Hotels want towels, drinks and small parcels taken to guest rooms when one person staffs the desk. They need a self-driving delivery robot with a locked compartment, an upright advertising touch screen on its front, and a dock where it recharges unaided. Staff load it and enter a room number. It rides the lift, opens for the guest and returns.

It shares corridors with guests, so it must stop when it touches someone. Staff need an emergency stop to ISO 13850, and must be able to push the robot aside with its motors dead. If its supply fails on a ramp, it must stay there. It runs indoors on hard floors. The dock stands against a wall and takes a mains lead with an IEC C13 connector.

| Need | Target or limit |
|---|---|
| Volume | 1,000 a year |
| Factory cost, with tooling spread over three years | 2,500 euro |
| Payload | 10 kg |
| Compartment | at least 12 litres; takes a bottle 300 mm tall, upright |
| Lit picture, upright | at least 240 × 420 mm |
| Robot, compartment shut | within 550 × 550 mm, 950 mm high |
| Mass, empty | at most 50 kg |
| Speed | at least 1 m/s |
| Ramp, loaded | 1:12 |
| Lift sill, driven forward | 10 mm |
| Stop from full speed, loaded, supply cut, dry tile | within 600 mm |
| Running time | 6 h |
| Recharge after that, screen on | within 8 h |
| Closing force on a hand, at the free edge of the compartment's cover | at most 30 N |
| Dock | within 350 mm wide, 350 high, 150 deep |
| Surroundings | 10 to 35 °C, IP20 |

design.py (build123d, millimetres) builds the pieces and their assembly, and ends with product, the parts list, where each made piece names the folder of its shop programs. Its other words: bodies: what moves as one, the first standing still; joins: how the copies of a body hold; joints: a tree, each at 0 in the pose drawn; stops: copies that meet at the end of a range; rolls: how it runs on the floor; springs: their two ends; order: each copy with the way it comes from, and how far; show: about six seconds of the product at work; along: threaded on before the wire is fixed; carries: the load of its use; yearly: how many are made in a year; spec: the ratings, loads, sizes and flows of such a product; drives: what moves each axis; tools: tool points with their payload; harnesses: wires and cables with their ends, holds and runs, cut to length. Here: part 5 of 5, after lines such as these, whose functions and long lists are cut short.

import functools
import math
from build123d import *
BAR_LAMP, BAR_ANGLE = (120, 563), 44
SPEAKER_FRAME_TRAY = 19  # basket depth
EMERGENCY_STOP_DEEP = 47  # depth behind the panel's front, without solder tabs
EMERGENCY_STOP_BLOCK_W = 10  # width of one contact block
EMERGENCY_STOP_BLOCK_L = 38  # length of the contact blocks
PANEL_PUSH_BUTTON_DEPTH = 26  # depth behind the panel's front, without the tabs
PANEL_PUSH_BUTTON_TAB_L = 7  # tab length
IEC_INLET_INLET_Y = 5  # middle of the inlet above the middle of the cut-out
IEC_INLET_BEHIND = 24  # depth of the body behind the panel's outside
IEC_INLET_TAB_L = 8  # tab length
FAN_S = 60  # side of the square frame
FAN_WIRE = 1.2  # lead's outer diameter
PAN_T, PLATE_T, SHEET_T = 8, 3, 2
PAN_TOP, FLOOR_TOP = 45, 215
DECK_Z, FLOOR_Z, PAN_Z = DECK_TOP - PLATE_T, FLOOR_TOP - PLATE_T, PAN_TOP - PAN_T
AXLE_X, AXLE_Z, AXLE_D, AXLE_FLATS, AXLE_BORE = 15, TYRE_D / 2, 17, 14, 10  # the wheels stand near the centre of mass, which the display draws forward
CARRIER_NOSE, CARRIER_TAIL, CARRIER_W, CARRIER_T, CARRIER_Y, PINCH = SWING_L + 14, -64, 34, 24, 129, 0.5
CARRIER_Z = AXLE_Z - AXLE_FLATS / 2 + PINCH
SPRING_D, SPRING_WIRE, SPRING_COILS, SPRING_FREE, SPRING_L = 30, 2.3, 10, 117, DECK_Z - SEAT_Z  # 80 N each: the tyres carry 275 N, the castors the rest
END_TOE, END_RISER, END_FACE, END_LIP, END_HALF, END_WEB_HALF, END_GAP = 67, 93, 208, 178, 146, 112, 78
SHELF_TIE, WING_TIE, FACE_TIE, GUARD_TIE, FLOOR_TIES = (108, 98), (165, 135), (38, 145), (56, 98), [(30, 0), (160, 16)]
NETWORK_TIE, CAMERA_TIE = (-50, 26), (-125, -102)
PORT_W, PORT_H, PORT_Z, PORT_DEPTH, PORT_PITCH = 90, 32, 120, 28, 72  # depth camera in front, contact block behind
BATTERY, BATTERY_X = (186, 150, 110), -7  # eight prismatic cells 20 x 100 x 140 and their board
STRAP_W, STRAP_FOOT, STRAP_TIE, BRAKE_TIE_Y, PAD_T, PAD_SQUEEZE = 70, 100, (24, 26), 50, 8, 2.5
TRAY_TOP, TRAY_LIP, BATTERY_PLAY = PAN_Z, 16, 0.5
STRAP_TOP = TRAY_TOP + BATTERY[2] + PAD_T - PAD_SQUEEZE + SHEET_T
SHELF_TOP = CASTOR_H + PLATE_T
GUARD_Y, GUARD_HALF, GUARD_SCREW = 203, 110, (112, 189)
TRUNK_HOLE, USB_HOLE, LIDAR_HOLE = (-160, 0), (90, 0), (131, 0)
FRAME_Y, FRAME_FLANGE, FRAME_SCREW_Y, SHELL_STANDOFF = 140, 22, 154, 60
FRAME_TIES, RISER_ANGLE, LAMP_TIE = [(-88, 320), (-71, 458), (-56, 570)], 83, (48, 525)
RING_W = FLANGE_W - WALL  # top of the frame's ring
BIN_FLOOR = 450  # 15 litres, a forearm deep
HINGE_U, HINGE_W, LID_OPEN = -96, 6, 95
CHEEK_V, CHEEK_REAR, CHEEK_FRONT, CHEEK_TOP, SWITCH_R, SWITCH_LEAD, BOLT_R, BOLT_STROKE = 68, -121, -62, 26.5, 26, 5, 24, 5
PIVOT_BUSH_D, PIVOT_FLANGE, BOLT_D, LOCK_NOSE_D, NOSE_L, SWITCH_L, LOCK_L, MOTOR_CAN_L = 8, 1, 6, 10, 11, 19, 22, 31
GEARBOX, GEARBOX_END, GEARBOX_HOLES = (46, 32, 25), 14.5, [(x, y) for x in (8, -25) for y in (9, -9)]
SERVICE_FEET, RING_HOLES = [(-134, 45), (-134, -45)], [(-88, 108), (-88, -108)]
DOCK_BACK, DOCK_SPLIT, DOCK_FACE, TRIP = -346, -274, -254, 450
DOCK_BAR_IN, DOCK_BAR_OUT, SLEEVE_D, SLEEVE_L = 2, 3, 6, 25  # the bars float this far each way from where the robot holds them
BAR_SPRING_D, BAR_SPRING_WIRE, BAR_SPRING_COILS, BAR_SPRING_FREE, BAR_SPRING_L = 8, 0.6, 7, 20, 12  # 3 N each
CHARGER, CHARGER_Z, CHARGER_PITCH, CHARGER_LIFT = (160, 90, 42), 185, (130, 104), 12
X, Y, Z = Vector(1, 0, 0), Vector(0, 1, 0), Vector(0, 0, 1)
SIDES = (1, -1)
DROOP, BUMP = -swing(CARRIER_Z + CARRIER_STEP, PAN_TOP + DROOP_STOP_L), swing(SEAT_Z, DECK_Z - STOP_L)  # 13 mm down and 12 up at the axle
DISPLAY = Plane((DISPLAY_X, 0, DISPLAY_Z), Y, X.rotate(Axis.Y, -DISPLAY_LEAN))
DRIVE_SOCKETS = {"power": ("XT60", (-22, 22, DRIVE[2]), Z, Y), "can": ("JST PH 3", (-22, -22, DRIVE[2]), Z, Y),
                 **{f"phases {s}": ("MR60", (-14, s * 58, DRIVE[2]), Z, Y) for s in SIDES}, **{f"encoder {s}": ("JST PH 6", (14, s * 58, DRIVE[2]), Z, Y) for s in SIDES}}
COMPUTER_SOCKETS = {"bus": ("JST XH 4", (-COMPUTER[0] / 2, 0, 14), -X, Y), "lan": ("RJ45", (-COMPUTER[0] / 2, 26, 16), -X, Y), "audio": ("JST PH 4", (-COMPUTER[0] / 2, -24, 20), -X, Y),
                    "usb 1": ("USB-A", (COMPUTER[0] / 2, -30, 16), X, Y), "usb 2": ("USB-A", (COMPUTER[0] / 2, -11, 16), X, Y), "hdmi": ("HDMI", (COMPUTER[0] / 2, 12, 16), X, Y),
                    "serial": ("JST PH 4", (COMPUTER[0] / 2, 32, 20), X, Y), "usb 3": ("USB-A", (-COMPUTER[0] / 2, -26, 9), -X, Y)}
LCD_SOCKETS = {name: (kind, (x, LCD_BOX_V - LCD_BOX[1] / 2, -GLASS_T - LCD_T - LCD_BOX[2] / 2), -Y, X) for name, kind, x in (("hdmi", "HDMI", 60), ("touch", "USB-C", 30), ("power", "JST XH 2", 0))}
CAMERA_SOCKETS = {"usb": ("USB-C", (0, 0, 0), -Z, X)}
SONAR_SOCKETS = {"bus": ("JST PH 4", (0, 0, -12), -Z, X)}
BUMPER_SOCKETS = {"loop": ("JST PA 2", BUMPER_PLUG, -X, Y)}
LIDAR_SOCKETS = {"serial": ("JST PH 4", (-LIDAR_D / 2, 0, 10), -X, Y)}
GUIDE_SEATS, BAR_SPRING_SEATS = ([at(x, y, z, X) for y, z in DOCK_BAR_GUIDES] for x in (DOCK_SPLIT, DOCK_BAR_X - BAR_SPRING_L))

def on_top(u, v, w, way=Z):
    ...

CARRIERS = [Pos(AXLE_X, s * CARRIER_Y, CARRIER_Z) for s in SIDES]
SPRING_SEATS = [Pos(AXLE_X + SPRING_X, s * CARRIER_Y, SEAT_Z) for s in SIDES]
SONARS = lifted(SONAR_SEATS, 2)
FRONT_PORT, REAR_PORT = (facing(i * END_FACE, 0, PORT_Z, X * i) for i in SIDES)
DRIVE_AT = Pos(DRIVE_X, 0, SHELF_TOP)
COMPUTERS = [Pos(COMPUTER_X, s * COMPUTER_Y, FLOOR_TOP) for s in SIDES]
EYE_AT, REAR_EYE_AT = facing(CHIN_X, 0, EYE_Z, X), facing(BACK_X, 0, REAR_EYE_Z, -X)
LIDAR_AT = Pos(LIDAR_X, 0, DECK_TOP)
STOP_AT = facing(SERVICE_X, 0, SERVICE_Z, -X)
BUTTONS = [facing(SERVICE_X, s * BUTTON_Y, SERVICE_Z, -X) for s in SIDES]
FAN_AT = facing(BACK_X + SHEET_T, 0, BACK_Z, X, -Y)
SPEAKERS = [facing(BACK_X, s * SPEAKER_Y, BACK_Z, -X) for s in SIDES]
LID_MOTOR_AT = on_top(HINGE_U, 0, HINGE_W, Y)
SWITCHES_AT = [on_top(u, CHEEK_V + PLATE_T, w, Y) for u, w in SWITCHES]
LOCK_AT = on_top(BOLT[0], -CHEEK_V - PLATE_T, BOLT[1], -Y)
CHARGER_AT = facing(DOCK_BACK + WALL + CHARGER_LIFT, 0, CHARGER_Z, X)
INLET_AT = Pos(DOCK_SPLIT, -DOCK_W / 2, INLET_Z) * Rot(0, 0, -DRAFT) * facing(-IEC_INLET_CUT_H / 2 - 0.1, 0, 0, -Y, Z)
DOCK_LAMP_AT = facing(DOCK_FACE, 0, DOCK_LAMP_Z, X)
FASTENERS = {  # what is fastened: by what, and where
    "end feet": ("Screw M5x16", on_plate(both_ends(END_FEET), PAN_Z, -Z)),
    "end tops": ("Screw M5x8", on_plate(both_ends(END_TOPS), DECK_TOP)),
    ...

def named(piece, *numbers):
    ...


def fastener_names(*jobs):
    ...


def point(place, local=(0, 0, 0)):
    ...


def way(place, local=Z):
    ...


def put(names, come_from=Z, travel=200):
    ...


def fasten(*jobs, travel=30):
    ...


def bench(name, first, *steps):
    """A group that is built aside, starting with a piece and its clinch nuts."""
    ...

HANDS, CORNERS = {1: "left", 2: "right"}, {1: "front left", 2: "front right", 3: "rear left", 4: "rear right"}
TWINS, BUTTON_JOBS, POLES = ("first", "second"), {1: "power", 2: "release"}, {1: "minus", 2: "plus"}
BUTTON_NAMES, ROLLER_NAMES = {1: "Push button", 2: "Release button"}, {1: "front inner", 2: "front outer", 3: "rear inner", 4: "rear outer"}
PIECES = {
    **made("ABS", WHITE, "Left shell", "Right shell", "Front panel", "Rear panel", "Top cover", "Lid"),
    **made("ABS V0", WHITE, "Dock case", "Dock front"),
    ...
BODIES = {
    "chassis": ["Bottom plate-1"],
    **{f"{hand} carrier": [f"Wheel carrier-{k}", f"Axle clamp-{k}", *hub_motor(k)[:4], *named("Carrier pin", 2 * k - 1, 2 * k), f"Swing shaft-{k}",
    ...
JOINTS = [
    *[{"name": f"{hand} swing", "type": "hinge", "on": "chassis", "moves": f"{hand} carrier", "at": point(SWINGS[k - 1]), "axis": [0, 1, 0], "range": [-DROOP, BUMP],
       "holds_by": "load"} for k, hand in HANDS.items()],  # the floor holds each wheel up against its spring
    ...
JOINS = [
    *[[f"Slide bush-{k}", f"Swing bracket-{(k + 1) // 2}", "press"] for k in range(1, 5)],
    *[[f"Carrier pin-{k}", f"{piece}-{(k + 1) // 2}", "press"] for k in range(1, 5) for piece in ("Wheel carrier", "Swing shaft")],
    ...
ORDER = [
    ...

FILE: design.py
    put("@front skirt", X, 260), put("@rear skirt", -X, 260), *fasten("skirts"),
    *[step for k, s in enumerate(SIDES, 1) for step in (bench(f"shell {k}", f"{HANDS[k].title()} shell-1", put(named("Shell stud", 3 * k - 2, 3 * k - 1, 3 * k), Y * -s, 110)), put(f"@shell {k}", Y * s, 130))],
    *fasten("shells"),
    put("Left band-1", Y, 100), put("Right band-1", -Y, 100), put("Left light bar-1", Y, 60), put("Right light bar-1", -Y, 60),
    put("Rear panel-1", -X, 150), *fasten("rear panel"),
    bench("dock front", "Dock front-1", put("Dock target-1", X, 20), put(named("Dock reflector", 1, 2, 3), X, 20),
          put(named("Guide sleeve", 1, 2, 3, 4), X, 40), put(named("Contact spring", 1, 2, 3, 4), X, 30),
          put(named("Dock bar", 1, 2), X, 20), *fasten("dock bars", travel=60), put("Dock lamp-1", X, 30), put("Thin nut-3", -X, 60)),
    bench("dock", "Dock case-1", put("Dock stand-1", -X, 120), *fasten("stand"), put("Charger-1", X, 120), *fasten("charger"), put("Mains inlet-1", way(INLET_AT), 40),
          put("@dock front", X, 80), *fasten("dock", travel=60)),
    put("@dock", -X, 100),
]


# Headers of the three boards: what they serve, their family, and the nets from pin 1 onward
STOP_LINES = {"COIL1": 0.16, "COIL2": 0.12, "VRESCUE": 0.9, "RELEASE": 0.9}  # through the stop and release buttons, with their amps
TRUNK_POWER = ["+12V", "+12V", "GND", "GND", *STOP_LINES]
TRUNK_SIGNALS = ["DOCKED", "GAUGE", "POWER_ON", "RUN", "BUS", "LIFT", "EDGE", "CANH", "CANL", "LAMP", "RS485A", "RS485B"]
LAMP_PINS, SONAR_PINS, BUS_PINS = ["+5V", "LAMP", "GND"], ["+5V", "RS485A", "RS485B", "GND"], ["VCPU", "GND", "CANH", "CANL"]
CAN_PINS, BRAKE_PINS = ["CANH", "CANL", "GND"], {"BRAKE+": "brown", "BRAKE-": "white"}
POWER_HEADERS = {"J4": ("trunk power", "Micro-Fit", TRUNK_POWER), "J5": ("trunk signals", "Micro-Fit", TRUNK_SIGNALS),
                 **{f"J{5 + k}": (f"{corner} sonar", "PH", SONAR_PINS) for k, corner in CORNERS.items()}, **{f"J{9 + k}": (f"{hand} hub lamp", "PH", LAMP_PINS) for k, hand in HANDS.items()},
                 "J12": ("bumper", "PH", ["BUMPER", "GND"]), **{ref: (f"{unit} CAN", "XH", CAN_PINS) for ref, unit in (("J13", "drive"), ("J14", "battery"))},
                 **{f"J{14 + k}": (f"{hand} brake", "XH", list(BRAKE_PINS)) for k, hand in HANDS.items()}}
CONTROL_HEADERS = {"J1": POWER_HEADERS["J4"], "J2": POWER_HEADERS["J5"], "J3": ("interface computer", "XH", BUS_PINS), "J4": ("motion computer", "XH", BUS_PINS),
                   "J5": ("display", "XH", ["VLCD", "GND"]), "J6": ("fan", "PH", ["VAUX", "GND"]), **{f"J{6 + k}": (f"{hand} bar lamp", "PH", LAMP_PINS) for k, hand in HANDS.items()},
                   "J9": ("lid motor and switches", "XH", ["LID_A", "LID_B", "VAUX", "LID_SHUT", "GND", "VAUX", "LID_OPEN", "GND"]),
                   "J10": ("buttons and lock", "XH", ["VAUX", "COIL1", "VAUX", "COIL2", "POWER_ON", "GND", "VRESCUE", "RELEASE", "VAUX", "LOCK"])}
LAMP_HEADERS = {"J1": ("lamp", "PH side", LAMP_PINS)}

COLOURS = {"GND": "black", **dict.fromkeys(("+12V", "VCPU", "VLCD", "VAUX"), "yellow"), "+5V": "red", "CANH": "white", "CANL": "pink", "RS485A": "green", "RS485B": "grey", "LAMP": "violet",
           "COIL1": "orange", "COIL2": "blue", "VRESCUE": "red", "RELEASE": "brown"}
SIGNAL_COLOURS = ("white", "green", "grey", "violet", "orange", "pink")
ENCODER_PINS, PHASES = ["+5V", "GND", "A", "B", "Z", "ANGLE"], {"U": "yellow", "V": "green", "W": "blue"}


def header(board, ref, **more):
    return {"board": board, "ref": ref, "keyed": "by its label; like plugs carry like nets", **more}


def socket(copy, place, table, name, **more):
    kind, mouth, out, row = table[name]
    return {"on": copy, "by": kind, "at": point(place, mouth), "out": way(place, out), "row": way(place, row), **more}


def end(copy, by, place, local, out, row=X, **more):
    return {"on": copy, "by": by, "at": point(place, local), "out": way(place, out), "row": way(place, row), **more}


def ring(job, k, out):
    seat = FASTENERS[job][1][k]
    return {"on": fastener_names(job)[k], "by": "ring M4", "at": point(seat), "out": list(out), "row": way(seat)}


def tie(copy, place, direction):
    return {"tie": copy, "at": list(place), "along": list(direction)}


def fork(place, direction):
    return {"at": list(place), "along": list(direction)}


def cover(kind, *via):
    return {"via": list(via), "cover": kind}


def wires(nets, start, finish, size="AWG26", amps=0.2, first=1):
    """Pin to pin, from the pin first at the start; only supply wires carry the amps."""
    return [[net, f"{start}.{first + k}", f"{finish}.{1 + k}", f"{size} {COLOURS.get(net, 'red' if net[0] == 'V' else SIGNAL_COLOURS[(first + k) % 6])}", amps if net[0] in "+VG" or net[:-1] == "LID_" else 0.05]
            for k, net in enumerate(nets)]


def lead(name, after, start, finish, via, covering=None, holds=None, **content):
    """A harness without branches, from end a to end b."""
    run = ["a", *via, "b"]
    return {"name": name, "after": after, "ends": {"a": start, "b": finish}, "holds": holds or {}, "runs": [cover(covering, *run) if covering else run], **content}


def patch(kind, diameter, amps=0.05):
    return [{"kind": kind, "d": diameter, "from": "a", "to": "b", "amps": amps}]


POWER, CONTROL, WORLD = "Power board-1", "Control board-1", Location()
BASE_BUILT, BOARDS_IN, FRAME_BUILT, DISPLAY_IN, BACK_IN, LID_DRIVE_IN = (fastener_names(job)[-1] for job in ("tray", "control board", "bar lamps", "display", "back bracket", "hinge"))


def strap_ties(y, lift):
    return {f"strap {name}": tie("Battery strap-1", (BATTERY_X + i * STRAP_TIE[0], y, STRAP_TOP + lift), X) for i, name in zip(SIDES, ("front", "rear"))}

def motor_harness(k, s):
    brake = len(ENCODER_PINS) + len(PHASES)
    return {"name": f"{HANDS[k].title()} motor", "after": BASE_BUILT,
            "ends": {"motor": end(f"Hub motor stator-{k}", "lead", CARRIERS[k - 1], (0, -s * CARRIER_W / 2, AXLE_Z - CARRIER_Z), Y * -s), "brake": header(POWER, f"J{14 + k}"),
                     **{plug: socket("Servo drive-1", DRIVE_AT, DRIVE_SOCKETS, f"{plug} {s}") for plug in ("phases", "encoder")}},
            "holds": {"shelf": tie("End frame-1", (SHELF_TIE[0], s * SHELF_TIE[1], SHELF_TOP + 4.2), X), "fork": fork((138, s * 86, 144), (-0.3, -s * 0.75, 0.6)), **strap_ties(s * BRAKE_TIE_Y, 1.7)},
            "runs": [cover("sleeve", "motor", 122, [37, s * 85, 88], [70, s * 86, 90], "shelf", 88, [131, s * 96, 96], [143, s * 98, 120], "fork"), ["fork", 48, "phases"], ["fork", 55, "encoder"],
                     cover("twisted", "fork", 140, [110, s * 62, 160], "strap front", 2 * STRAP_TIE[0], "strap rear", 135, [-100, s * 54, 154], "brake")],
            "wires": [[net, f"phases.{pin}", f"motor.{len(ENCODER_PINS) + pin}", f"AWG16 silicone {colour}", 9] for pin, (net, colour) in enumerate(PHASES.items(), 1)]
            + [[net, f"brake.{pin}", f"motor.{brake + pin}", f"AWG24 {colour}", 0.4] for pin, (net, colour) in enumerate(BRAKE_PINS.items(), 1)] + wires(ENCODER_PINS, "encoder", "motor", amps=0.05)}


def hub_lamp_plug(s, i, mate):
    """Half of the pair that hangs behind a wheel; i is 1 for the lamp's half."""
    return {"by": "JST SM 3", "at": [-122, s * 172, 90], "out": [i * 0.5, i * s * 0.87, 0], "row": list(Z), "keyed": "by its label", "mates": mate}


def hub_lamp_lead(k, s):
    """Plugged and tied on the bench, before the lens covers the board."""
    return lead(f"{HANDS[k].title()} hub lamp lead", fastener_names(f"hub lamp {k}")[-1], hub_lamp_plug(s, 1, f"Base harness.lamp {k}"), header(f"Lamp board-{k}", "J1"),
                [69, [-98, s * 206, 94], "guard", 80, [-32, s * 208, 110], [-10, s * 209, 119]], "sleeve",
                {"guard": tie(f"Wheel guard-{k}", (-GUARD_TIE[0], s * (GUARD_Y + SHEET_T + 2), GUARD_TIE[1]), X)}, wires=wires(LAMP_PINS, "a", "b"))


def riser(k, s, ref, ends, holds, runs, more_wires):
    """Climbs the rear of a side frame, and branches to that side's light bar."""
    ties = {f"tie {n}": tie(f"{HANDS[k].title()} frame-1", (x, s * (FRAME_Y - SHEET_T - 3), z), X.rotate(Axis.Y, -RISER_ANGLE)) for n, (x, z) in enumerate(FRAME_TIES, 1)}
    return {"name": f"{HANDS[k].title()} riser", "after": FRAME_BUILT,
            "ends": {"board": header(CONTROL, ref), "lamp plug": header(CONTROL, f"J{6 + k}"), "lamp": header(f"Lamp board-{2 + k}", "J1"), **ends},
            "holds": {"foot": fork((-100, s * 95, 270), (0, s * 0.7, 0.7)), **ties,
                      "lamp tie": tie(f"{HANDS[k].title()} frame-1", (LAMP_TIE[0], s * (FRAME_Y + 3), LAMP_TIE[1]), X.rotate(Axis.Y, -BAR_ANGLE)),
                      "branch": fork((-62, s * 132, 525), Z), "head": fork((-64, s * 120, 608), (-0.3, -s * 0.4, 0.87)), **holds},
            "runs": [["board", 50, "foot"], ["lamp plug", 50, "foot"], cover("braid", "foot", 75, "tie 1", 145, "tie 2", 70, "branch", 47, "tie 3", 44, "head"),
                     cover("sleeve", "branch", 145, [-42, s * 128, 546], [-10, s * 138, 530], [20, s * 146, 513], "lamp tie", 125, [70, s * 152, 566], [90, s * 163, 596], "lamp"), *runs],
            "wires": wires(LAMP_PINS, "lamp plug", "lamp") + more_wires}


BUTTON_PINS = CONTROL_HEADERS["J10"][2]
LID_PLUGS = {  # each unit of the lid drive has a short lead, whose plug passes the top ring: the riser's side and header, its first pin, its pins, and where the pair hangs
    "motor": ("Left", "J9", 1, 2, (-80, 62, 655)), "shut": ("Left", "J9", 3, 3, (-90, 100, 662)), "open": ("Left", "J9", 6, 3, (-72, 116, 662)), "lock": ("Right", "J10", 9, 2, (-80, -110, 662))}


def lid_plug(job, out, mate):
    *_, pins, place = LID_PLUGS[job]
    return {"by": f"JST SM {pins}", "at": list(place), "out": list(out), "row": list(X), "keyed": "by its label", "mates": mate}


def lid_wires(job, start, finish):
    _, ref, first, pins, _ = LID_PLUGS[job]
    size, amps = ("AWG24", 0.4) if job in ("motor", "lock") else ("AWG26", 0.05)
    return wires(CONTROL_HEADERS[ref][2][first - 1:][:pins], start, finish, size, amps, first if start == "board" else 1)


def lid_lead(job, unit, via):
    return lead(f"Lid {job} lead", LID_DRIVE_IN, lid_plug(job, Z, f"{LID_PLUGS[job][0]} riser.{job}"), unit, via, wires=lid_wires(job, "a", "b"))


def through_ring(k, aside=0):
    return [point(on_top(RING_HOLES[k][0] + aside, RING_HOLES[k][1], RING_W + height)) for height in (-5, 20)]


# Rails
#   VBAT 25.6 V, 20 A fuse: battery -> Battery lead -> power board -> two stop relays in series -> VDRIVE -> Drive lead -> servo drive
#   +12V 5 A: converter on the power board (5 A fuse, main switch) -> Trunk -> control board -> lid driver, and three fused branches:
#       VCPU 3 A, computers; VLCD 2.5 A, display; VAUX 1.1 A, fan, lid switches, lock and relay coils
#   +5V: a converter and a 1.1 A fuse on each board -> sonars and lamps; lidar and cameras take 5 V from the computers
#   VRESCUE 25.6 V, 1.5 A fuse of its own, never switched off: battery -> Trunk -> Right riser -> release button -> RELEASE -> power board -> brakes
#   VCHARGE 29.2 V 6 A: inlet with fuse -> Dock mains -> charger -> Dock output -> bars -> contacts -> Charge lead -> diodes, 10 A fuse -> battery
# Hub motors and their encoders: servo drive, Left and Right motor; the drive takes its orders by CAN, Base harness
# Brakes: power board, Left and Right motor. In use VDRIVE lifts them; stopped, switched off or run down, the robot rolls while the release button is held.
# State of charge and charging current: the battery's counter, by CAN, Battery data lead. The 12 V converter shuts down at 22 V, which leaves charge for the release.
# Sonars (RS485), hub lamps: Base harness, power board, Trunk, controller
# Lid motor (DRV8871), its two switches, left light bar: Left riser. Lock (MOSFET), buttons, right light bar: Right riser
# Stop button, Right riser: each contact feeds one stop relay, and the drives are cut within 20 ms; the computers stay on.
# A pressed, cut or unplugged bumper (Base harness) drops both relays without the controller, and so does its watchdog 50 ms after the last pulse.
HARNESSES = [
    lead("Battery lead", BASE_BUILT, header(POWER, "J1"), end("Battery-1", "lead", WORLD, (-74, 64, TRAY_TOP + BATTERY[2]), Z, Y), [100, [-114, 76, 147], [-92, 70, 162]],
         wires=wires(["GND", "VBAT"], "a", "b", "AWG12 silicone", 20)),
    lead("Battery data lead", BASE_BUILT, header(POWER, "J14"), end("Battery-1", "lead", WORLD, (-74, -64, TRAY_TOP + BATTERY[2]), Z, Y), [112, [-118, -78, 144], [-92, -72, 161]], "twisted",
         wires=wires(CAN_PINS, "a", "b", amps=0.05)),
    lead("Drive lead", BASE_BUILT, header(POWER, "J2"), socket("Servo drive-1", DRIVE_AT, DRIVE_SOCKETS, "power"), [122, [-102, 26, 155], "strap rear", 2 * STRAP_TIE[0], "strap front", 135, [98, 24, 154]], "braid",
         strap_ties(STRAP_TIE[1], 5), wires=wires(["GND", "VDRIVE"], "a", "b", "AWG12 silicone", 17)),
    motor_harness(1, 1), motor_harness(2, -1), hub_lamp_lead(1, 1), hub_lamp_lead(2, -1),
    {"name": "Charge lead", "after": fastener_names("contacts")[-1],
     "ends": {"board": header(POWER, "J3", after=BASE_BUILT), "minus": ring("contacts", 0, -Y), "plus": ring("contacts", 1, -Y)},
     "holds": {"fork": fork((-212, -6, PORT_Z), -X)},
     "runs": [["board", 80, [-180, 25, 131], [-188, 2, 126], "fork"], ["fork", 27, "minus"], ["fork", 27, "plus"]],
     "wires": wires(["GND"], "board", "minus", "AWG18 silicone", 6) + wires(["VCHARGE"], "board", "plus", "AWG18 silicone", 6, 2)},
    {"name": "Base harness", "after": BASE_BUILT,
     "ends": {**{ref: header(POWER, ref) for ref in list(POWER_HEADERS)[2:-3]}, **{f"sonar {k}": socket(f"Sonar-{k}", SONARS[k - 1], SONAR_SOCKETS, "bus") for k in CORNERS},
              **{f"lamp {k}": hub_lamp_plug(s, -1, f"{HANDS[k].title()} hub lamp lead.a") for k, s in zip(HANDS, SIDES)}, "drive": socket("Servo drive-1", DRIVE_AT, DRIVE_SOCKETS, "can"),
              "bumper": socket("Bumper-1", WORLD, BUMPER_SOCKETS, "loop")},
     "holds": {"rear": fork((-156, -76, 133), Z), "front": fork((-140, -62, 134), (0.6, 0, 0.8)), **strap_ties(-STRAP_TIE[1], 2.7),
               "can": fork((100, -38, 153), X), "nose": fork((160, -40, 156), (0.8, -0.6, 0)), "tail": fork((-172, 72, 142), (0.5, 0.87, 0)),
               **{f"{name} {k}": tie(f"End frame-{n}", (i * (END_FACE - PLATE_T - 2), s * FACE_TIE[0], FACE_TIE[1]), Y)
                  for n, i, name in ((1, 1, "nose"), (2, -1, "tail")) for k, s in zip(HANDS, SIDES)},
               **{f"bumper {k}": {"by": "tape", "on": "End frame-1", **fork(place, Y)}
                  for k, place in enumerate([(END_FACE - PLATE_T - 1.5, -88, 154), *[(END_FACE + 1.5, y, SHELF_TOP + 6) for y in (-90, -60)]], 1)},
               **{f"shelf {k}": tie("End frame-2", (-WING_TIE[0], s * WING_TIE[1], SHELF_TOP + 2), X) for k, s in zip(HANDS, SIDES)}},
     "runs": [["J6", 40, "front"], ["J7", 41, "front"], ["J12", 57, "front"], ["J13", 56, "front"],
              cover("braid", "front", 124, [-104, -42, 153], "strap rear", 2 * STRAP_TIE[0], "strap front", 86, "can", 62, "nose"), cover("twisted", "can", 62, "drive"),
              cover("twisted", "nose", 85, [176, -72, 148], [174, -90, 126], "sonar 2"),
              cover("twisted", "nose", 70, [188, -60, 150], "nose 2", 80, "nose 1", 90, [184, 70, 142], [176, 90, 124], "sonar 1"),
              ["nose", 72, "bumper 1", 108, [205, -118, 142], [212, -114, 108], "bumper 2", 30, "bumper 3", 76, [210, -38, 76], [204, -30, 56], "bumper"],
              ["J8", 42, "rear"], ["J9", 46, "rear"], ["J10", 38, "rear"], ["J11", 38, "rear"], cover("twisted", "rear", 65, [-166, -86, 146], "sonar 4"),
              ["rear", 135, [-160, -110, 148], [-182, -132, 104], "shelf 2"], ["tail", 120, [-172, 115, 132], [-182, 133, 100], "shelf 1"],
              cover("braid", "rear", 80, [-178, -70, 155], "tail 2", 80, "tail 1", 52, "tail"), cover("twisted", "tail", 55, [-172, 90, 125], "sonar 3"),
              *[[f"shelf {k}", 48, f"lamp {k}"] for k in HANDS]],
     "wires": [*[wire for k in CORNERS for wire in wires(SONAR_PINS, f"J{5 + k}", f"sonar {k}", amps=0.05)], *[wire for k in HANDS for wire in wires(LAMP_PINS, f"J{9 + k}", f"lamp {k}")],
               *wires(POWER_HEADERS["J12"][2], "J12", "bumper", amps=0.05), *wires(POWER_HEADERS["J13"][2], "J13", "drive", amps=0.05)]},
    {"name": "Trunk", "after": BOARDS_IN,
     "ends": {"power out": header(POWER, "J4"), "signals out": header(POWER, "J5"), "power in": header(CONTROL, "J1"), "signals in": header(CONTROL, "J2")},
     "holds": {"foot": fork((-155, -15, 145), (-0.2, 0.55, 0.8)), "head": fork((-152, -6, 262), (0.6, -0.3, 0.74))},
     "runs": [["power out", 70, "foot"], cover("twisted", "signals out", 54, "foot"), cover("braid", "foot", 130, [*TRUNK_HOLE, DECK_Z], [*TRUNK_HOLE, FLOOR_TOP], "head"),
              ["head", 43, "power in"], cover("twisted", "head", 33, "signals in")],
     "wires": wires(TRUNK_POWER[:4], "power out", "power in", "AWG20", 2.2) + wires(TRUNK_SIGNALS, "signals out", "signals in")
     + [[net, f"power out.{pin}", f"power in.{pin}", f"AWG24 {COLOURS[net]}", amps] for pin, (net, amps) in enumerate(STOP_LINES.items(), 5)]},
    lead("Depth camera cable", BOARDS_IN, socket("Depth camera-1", FRONT_PORT, CAMERA_SOCKETS, "usb"), socket("Computer-2", COMPUTERS[1], COMPUTER_SOCKETS, "usb 2"),
         [390, [125, 0, 125], [90, 0, 168], [90, 0, 220], [115, -15, 268], [165, -55, 258], [158, -84, 234]], cables=patch("USB cable", 4, 0.4)),
    lead("Chin camera cable", BOARDS_IN, socket("Chin camera-1", EYE_AT, CAMERA_SOCKETS, "usb"), socket("Computer-1", COMPUTERS[0], COMPUTER_SOCKETS, "usb 1"), [100], cables=patch("USB cable", 4, 0.2)),
    lead("Docking camera cable", BACK_IN, socket("Docking camera-1", REAR_EYE_AT, CAMERA_SOCKETS, "usb"), socket("Computer-2", COMPUTERS[1], COMPUTER_SOCKETS, "usb 3"),
         [135, [-165, -25, 230], [-160, -80, 220], "tie", 104], holds={"tie": tie("Body floor-1", (*CAMERA_TIE, FLOOR_TOP + 2.5), X)}, cables=patch("USB cable", 4, 0.2)),
    # its loop above the floor pays out as the lidar's drawer is pulled
    lead("Lidar lead", BOARDS_IN, socket("Computer-2", COMPUTERS[1], COMPUTER_SOCKETS, "serial"), socket("Lidar-1", LIDAR_AT, LIDAR_SOCKETS, "serial", keyed="by its label"),
         [200, [160, -42, 232], [172, -18, 238], [140, -3, 238], [131, 0, 218], [131, 0, 194]], "sleeve", wires=wires(["+5V", "TX", "RX", "GND"], "a", "b", amps=0.4)),
    lead("Network cable", BOARDS_IN, *[socket(f"Computer-{k}", COMPUTERS[k - 1], COMPUTER_SOCKETS, "lan") for k in HANDS], [100, [-50, 80, 222], "tie", 100, [-50, -28, 222]],
         holds={"tie": tie("Body floor-1", (*NETWORK_TIE, FLOOR_TOP + 2.5), Y)}, cables=patch("slim Cat6 patch cable", 3.8)),
    *[lead(f"Computer {k} lead", BOARDS_IN, header(CONTROL, f"J{2 + k}"), socket(f"Computer-{k}", COMPUTERS[k - 1], COMPUTER_SOCKETS, "bus"), [85, [-55, s * 65, 248], [-28, s * 74, 231]], "twisted",
           wires=wires(BUS_PINS, "a", "b", "AWG22", 0.9)) for k, s in zip(HANDS, SIDES)],
    lead("Fan lead", BACK_IN, header(CONTROL, "J6"), end("Fan leads-1", "lead", FAN_AT, (0, -FAN_S / 2 - 12, FAN_WIRE / 2), -Y), [148, [-148, 22, 295], [-182, 6, 334]],
         wires=wires(CONTROL_HEADERS["J6"][2], "a", "b", amps=0.13)),
    {"name": "Speaker leads", "after": BACK_IN,
     "ends": {"computer": socket("Computer-1", COMPUTERS[0], COMPUTER_SOCKETS, "audio"),
              **{hand: end(f"Speaker terminals-{k}", "solder", SPEAKERS[k - 1], (0, -29, -SPEAKER_FRAME_TRAY - 1.5), -Z, pitch=6) for k, hand in HANDS.items()}},
     "holds": {"fork": fork((-122, 32, 294), (-0.95, 0, 0.3))},
     "runs": [cover("twisted", "computer", 145, [-35, 46, 240], "fork"), cover("twisted", "fork", 80, "left"), cover("twisted", "fork", 130, [-155, -30, 308], "right")],
     "wires": wires(["LEFT+", "LEFT-"], "computer", "left", "AWG24") + wires(["RIGHT+", "RIGHT-"], "computer", "right", "AWG24", first=3)},
    lead("Video cable", DISPLAY_IN, socket("Display panel-1", DISPLAY.location, LCD_SOCKETS, "hdmi"), socket("Computer-1", COMPUTERS[0], COMPUTER_SOCKETS, "hdmi"), [115], cables=patch("slim HDMI cable", 4.5)),
    lead("Touch cable", DISPLAY_IN, socket("Display panel-1", DISPLAY.location, LCD_SOCKETS, "touch"), socket("Computer-1", COMPUTERS[0], COMPUTER_SOCKETS, "usb 2"), [130], cables=patch("USB cable", 4, 0.1)),
    lead("Display supply", DISPLAY_IN, header(CONTROL, "J5"), socket("Display panel-1", DISPLAY.location, LCD_SOCKETS, "power"), [120, [-55, 0, 248], [-10, 0, 220], "tie 1", 140, [90, 18, 222], "tie 2", 135, [190, 16, 240], [196, 14, 285]],
         "twisted", {f"tie {k}": tie("Body floor-1", (*place, FLOOR_TOP + 2), X) for k, place in enumerate(FLOOR_TIES, 1)}, wires=wires(CONTROL_HEADERS["J5"][2], "a", "b", "AWG22", 1.5)),
    riser(1, 1, "J9", {job: lid_plug(job, -Z, f"Lid {job} lead.a") for job in ("motor", "shut", "open")}, {}, [["head", 80, "motor"], ["head", 58, "shut"], ["head", 45, "open"]],
          [wire for job in ("motor", "shut", "open") for wire in lid_wires(job, "board", job)]),
    riser(2, -1, "J10",
          {"lock": lid_plug("lock", -Z, "Lid lock lead.a"),
           **{f"stop {side}": end("Stop button contacts-1", "ferrule", STOP_AT, (0, i * EMERGENCY_STOP_BLOCK_L / 2, 8 - EMERGENCY_STOP_DEEP), Y * i, pitch=EMERGENCY_STOP_BLOCK_W)
              for side, i in (("in", 1), ("out", -1))},
           **{job: end(f"{BUTTON_NAMES[k]}-1", "solder", BUTTONS[k - 1], (-2, 0, -PANEL_PUSH_BUTTON_DEPTH - PANEL_PUSH_BUTTON_TAB_L), -Z, pitch=4) for k, job in BUTTON_JOBS.items()}},
          {"buttons": fork((-78, -62, 660), Y)},
          [["head", 48, "lock"], ["head", 88, "buttons"], ["buttons", 45, "release"],
           ["buttons", 120, [-80, 15, 655], "power"], ["buttons", 100, [-95, -20, 618], "stop in"], ["buttons", 85, [-98, -20, 689], "stop out"]],
          [[net, f"board.{k + 1}", f"stop {('in', 'out')[k % 2]}.{k // 2 + 1}", f"AWG24 {COLOURS[net]}", STOP_LINES[f"COIL{k // 2 + 1}"]] for k, net in enumerate(BUTTON_PINS[:4])]
          + [[net, f"board.{k + 6}", f"release.{k}", f"AWG24 {COLOURS[net]}", STOP_LINES[net]] for k, net in enumerate(BUTTON_PINS[6:8], 1)]
          + wires(BUTTON_PINS[4:6], "board", "power", first=5) + lid_wires("lock", "board", "lock")),
    lid_lead("motor", end("Lid motor-1", "lead", LID_MOTOR_AT, (GEARBOX_END - GEARBOX[0] - MOTOR_CAN_L, 0, 0), -X, Y), [90, [-82, 12, 686]]),
    *[lid_lead(job, end(f"Lid switch-{k}", "lead", SWITCHES_AT[k - 1], (0, 0, SWITCH_L), Z), [length, *through_ring(0, aside)]) for k, job, length, aside in ((1, "shut", 95, -3), (2, "open", 115, 3))],
    lid_lead("lock", end("Lock solenoid-1", "lead", LOCK_AT, (-8, 0, LOCK_L - 4), -X, Y), [75, through_ring(1)[0]]),
    lead("Dock mains", "Mains inlet-1",
         end("Mains inlet-1", "spade 6.3", INLET_AT, (0, IEC_INLET_INLET_Y, -IEC_INLET_BEHIND - IEC_INLET_TAB_L), -Z,
             pins={pin: point(INLET_AT, (x, IEC_INLET_INLET_Y + y, -IEC_INLET_BEHIND - IEC_INLET_TAB_L)) for pin, x, y in (("L", -7, -2), ("N", 7, -2), ("PE", 0, 2))}),
         end("Charger-1", "lead", CHARGER_AT, (-40, -CHARGER[1] / 2, 22), -Y), [130], "sleeve",
         wires=[[net, f"a.{net}", f"b.{k}", f"0.75 mm2 {colour}", 2] for k, (net, colour) in enumerate((("L", "brown"), ("N", "blue"), ("PE", "green-yellow")), 1)]),
    {"name": "Dock output", "after": "Mains inlet-1",
     "ends": {"charger": end("Charger-1", "lead", CHARGER_AT, (-15, -CHARGER[1] / 2, 16), -Y), "minus": ring("dock bars", 0, -Y), "plus": ring("dock bars", 2, -Y)},
     "holds": {"fork": fork((-288, 0, 108), (0.3, 0.7, 0.65))},
     "runs": [["charger", 130, [-305, -18, 70], "fork"], ["fork", 38, "minus"], ["fork", 48, "plus"]],
     "wires": wires(["GND"], "charger", "minus", "AWG18 silicone", 6) + wires(["VCHARGE"], "charger", "plus", "AWG18 silicone", 6, 2)},
    lead("Dock lamp lead", "Mains inlet-1", end("Charger-1", "screw", CHARGER_AT, (40, CHARGER[1] / 2, 16), Y, pitch=5), end("Dock lamp-1", "lead", DOCK_LAMP_AT, (0, 0, -18), -Z), [110, [-322, 25, 270]],
         wires=wires(["STATUS+", "STATUS-"], "a", "b")),
]
product = {
    "name": "Hotel delivery robot",
    "yearly": 1000,
    "pieces": PIECES,
    "bodies": BODIES,
    "joins": JOINS,
    "joints": JOINTS,
    "stops": [{"joint": f"{hand} swing", "at": travel, "between": [f"Wheel carrier-{k}", f"{stop} stop-{k}"]} for k, hand in HANDS.items() for travel, stop in ((-DROOP, "Droop"), (BUMP, "Bump"))]
             + [{"joint": f"{pole} bar", "at": travel, "between": [BODIES[f"{pole} bar"][k], "Dock front-1"]} for pole in POLES.values() for travel, k in ((DOCK_BAR_IN, 0), (-DOCK_BAR_OUT, -1))],
    "springs": [{"copy": f"Wheel spring-{k}", "from": [f"{HANDS[k]} carrier", point(seat)], "to": ["chassis", point(seat, (0, 0, SPRING_L))]} for k, seat in enumerate(SPRING_SEATS, 1)]
               + [{"copy": f"Contact spring-{k}", "from": ["dock", point(seat)], "to": [f"{POLES[(k + 1) // 2]} bar", point(seat, (0, 0, BAR_SPRING_L))]} for k, seat in enumerate(BAR_SPRING_SEATS, 1)],
    "drives": [
        # 1.2 m/s at most, 0.1 within 0.7 m of a person, 0.5 on ramps, 0.3 into lifts and over sills. At that speed it takes 15 mm forward and 10 in reverse; from rest, 5 mm forward.
        # Loaded (55 kg), its brakes stop it in 200 mm from 0.8 m/s and in 440 from 1.2 on dry tile (friction 0.4), in 250 and 560 on damp tile (0.3);
        # relays and brakes take 0.06 s before that. The braked tyres hold 89 N dry and 70 N damp, against a pull of 45 N on a ramp of 1:12.
        *[{"joint": f"{hand} wheel", "by": [f"Hub motor stator-{k}", f"Hub motor rotor-{k}"], "rated": 7, "peak": 18, "speed": 800, "brake": True} for k, hand in HANDS.items()],
        {"joint": "lid", "by": ["Lid motor-1", "Lid motor shaft-1"], "rated": 1.5, "peak": 2.5, "speed": 36, "brake": True},
        {"joint": "lock", "by": ["Lock solenoid-1", "Lock bolt-1"], "rated": 2, "peak": 5, "speed": 100, "brake": False},
    ],
    "rolls": {"along": [1, 0, 0], "wheels": [[f"{hand} wheel", f"Hub motor tyre-{k}"] for k, hand in HANDS.items()]
              + [[f"{corner} {twin} wheel", f"Castor {twin} wheel-{k}"] for k, corner in CORNERS.items() for twin in TWINS]},
    "tools": [{"on": "Bin-1", "at": [52, 0, BIN_FLOOR], "payload_kg": 10}],
    "carries": [{"on": ["Bin-1"], "newtons": 100}],
    "order": ORDER,
    "harnesses": HARNESSES,
    "show": [
        {"light": True, "seconds": 0.3},
        {"move": {"roll": TRIP, "undock": TRIP, "minus bar": -DOCK_BAR_OUT, "plus bar": -DOCK_BAR_OUT}, "seconds": 1.5},
        {"move": {"lock": BOLT_STROKE}, "seconds": 0.2},
        {"move": {"lid": LID_OPEN}, "seconds": 2.7},
        {"move": {"lid": 0}, "seconds": 2.7},
        {"move": {"lock": 0}, "seconds": 0.2},
        {"move": {"roll": 0, "undock": 0, "minus bar": 0, "plus bar": 0}, "seconds": 1.5},
    ],
    "spec": {"grams": 45000, "volts": 25.6, "run_hours": 6, "ip": 20},
}
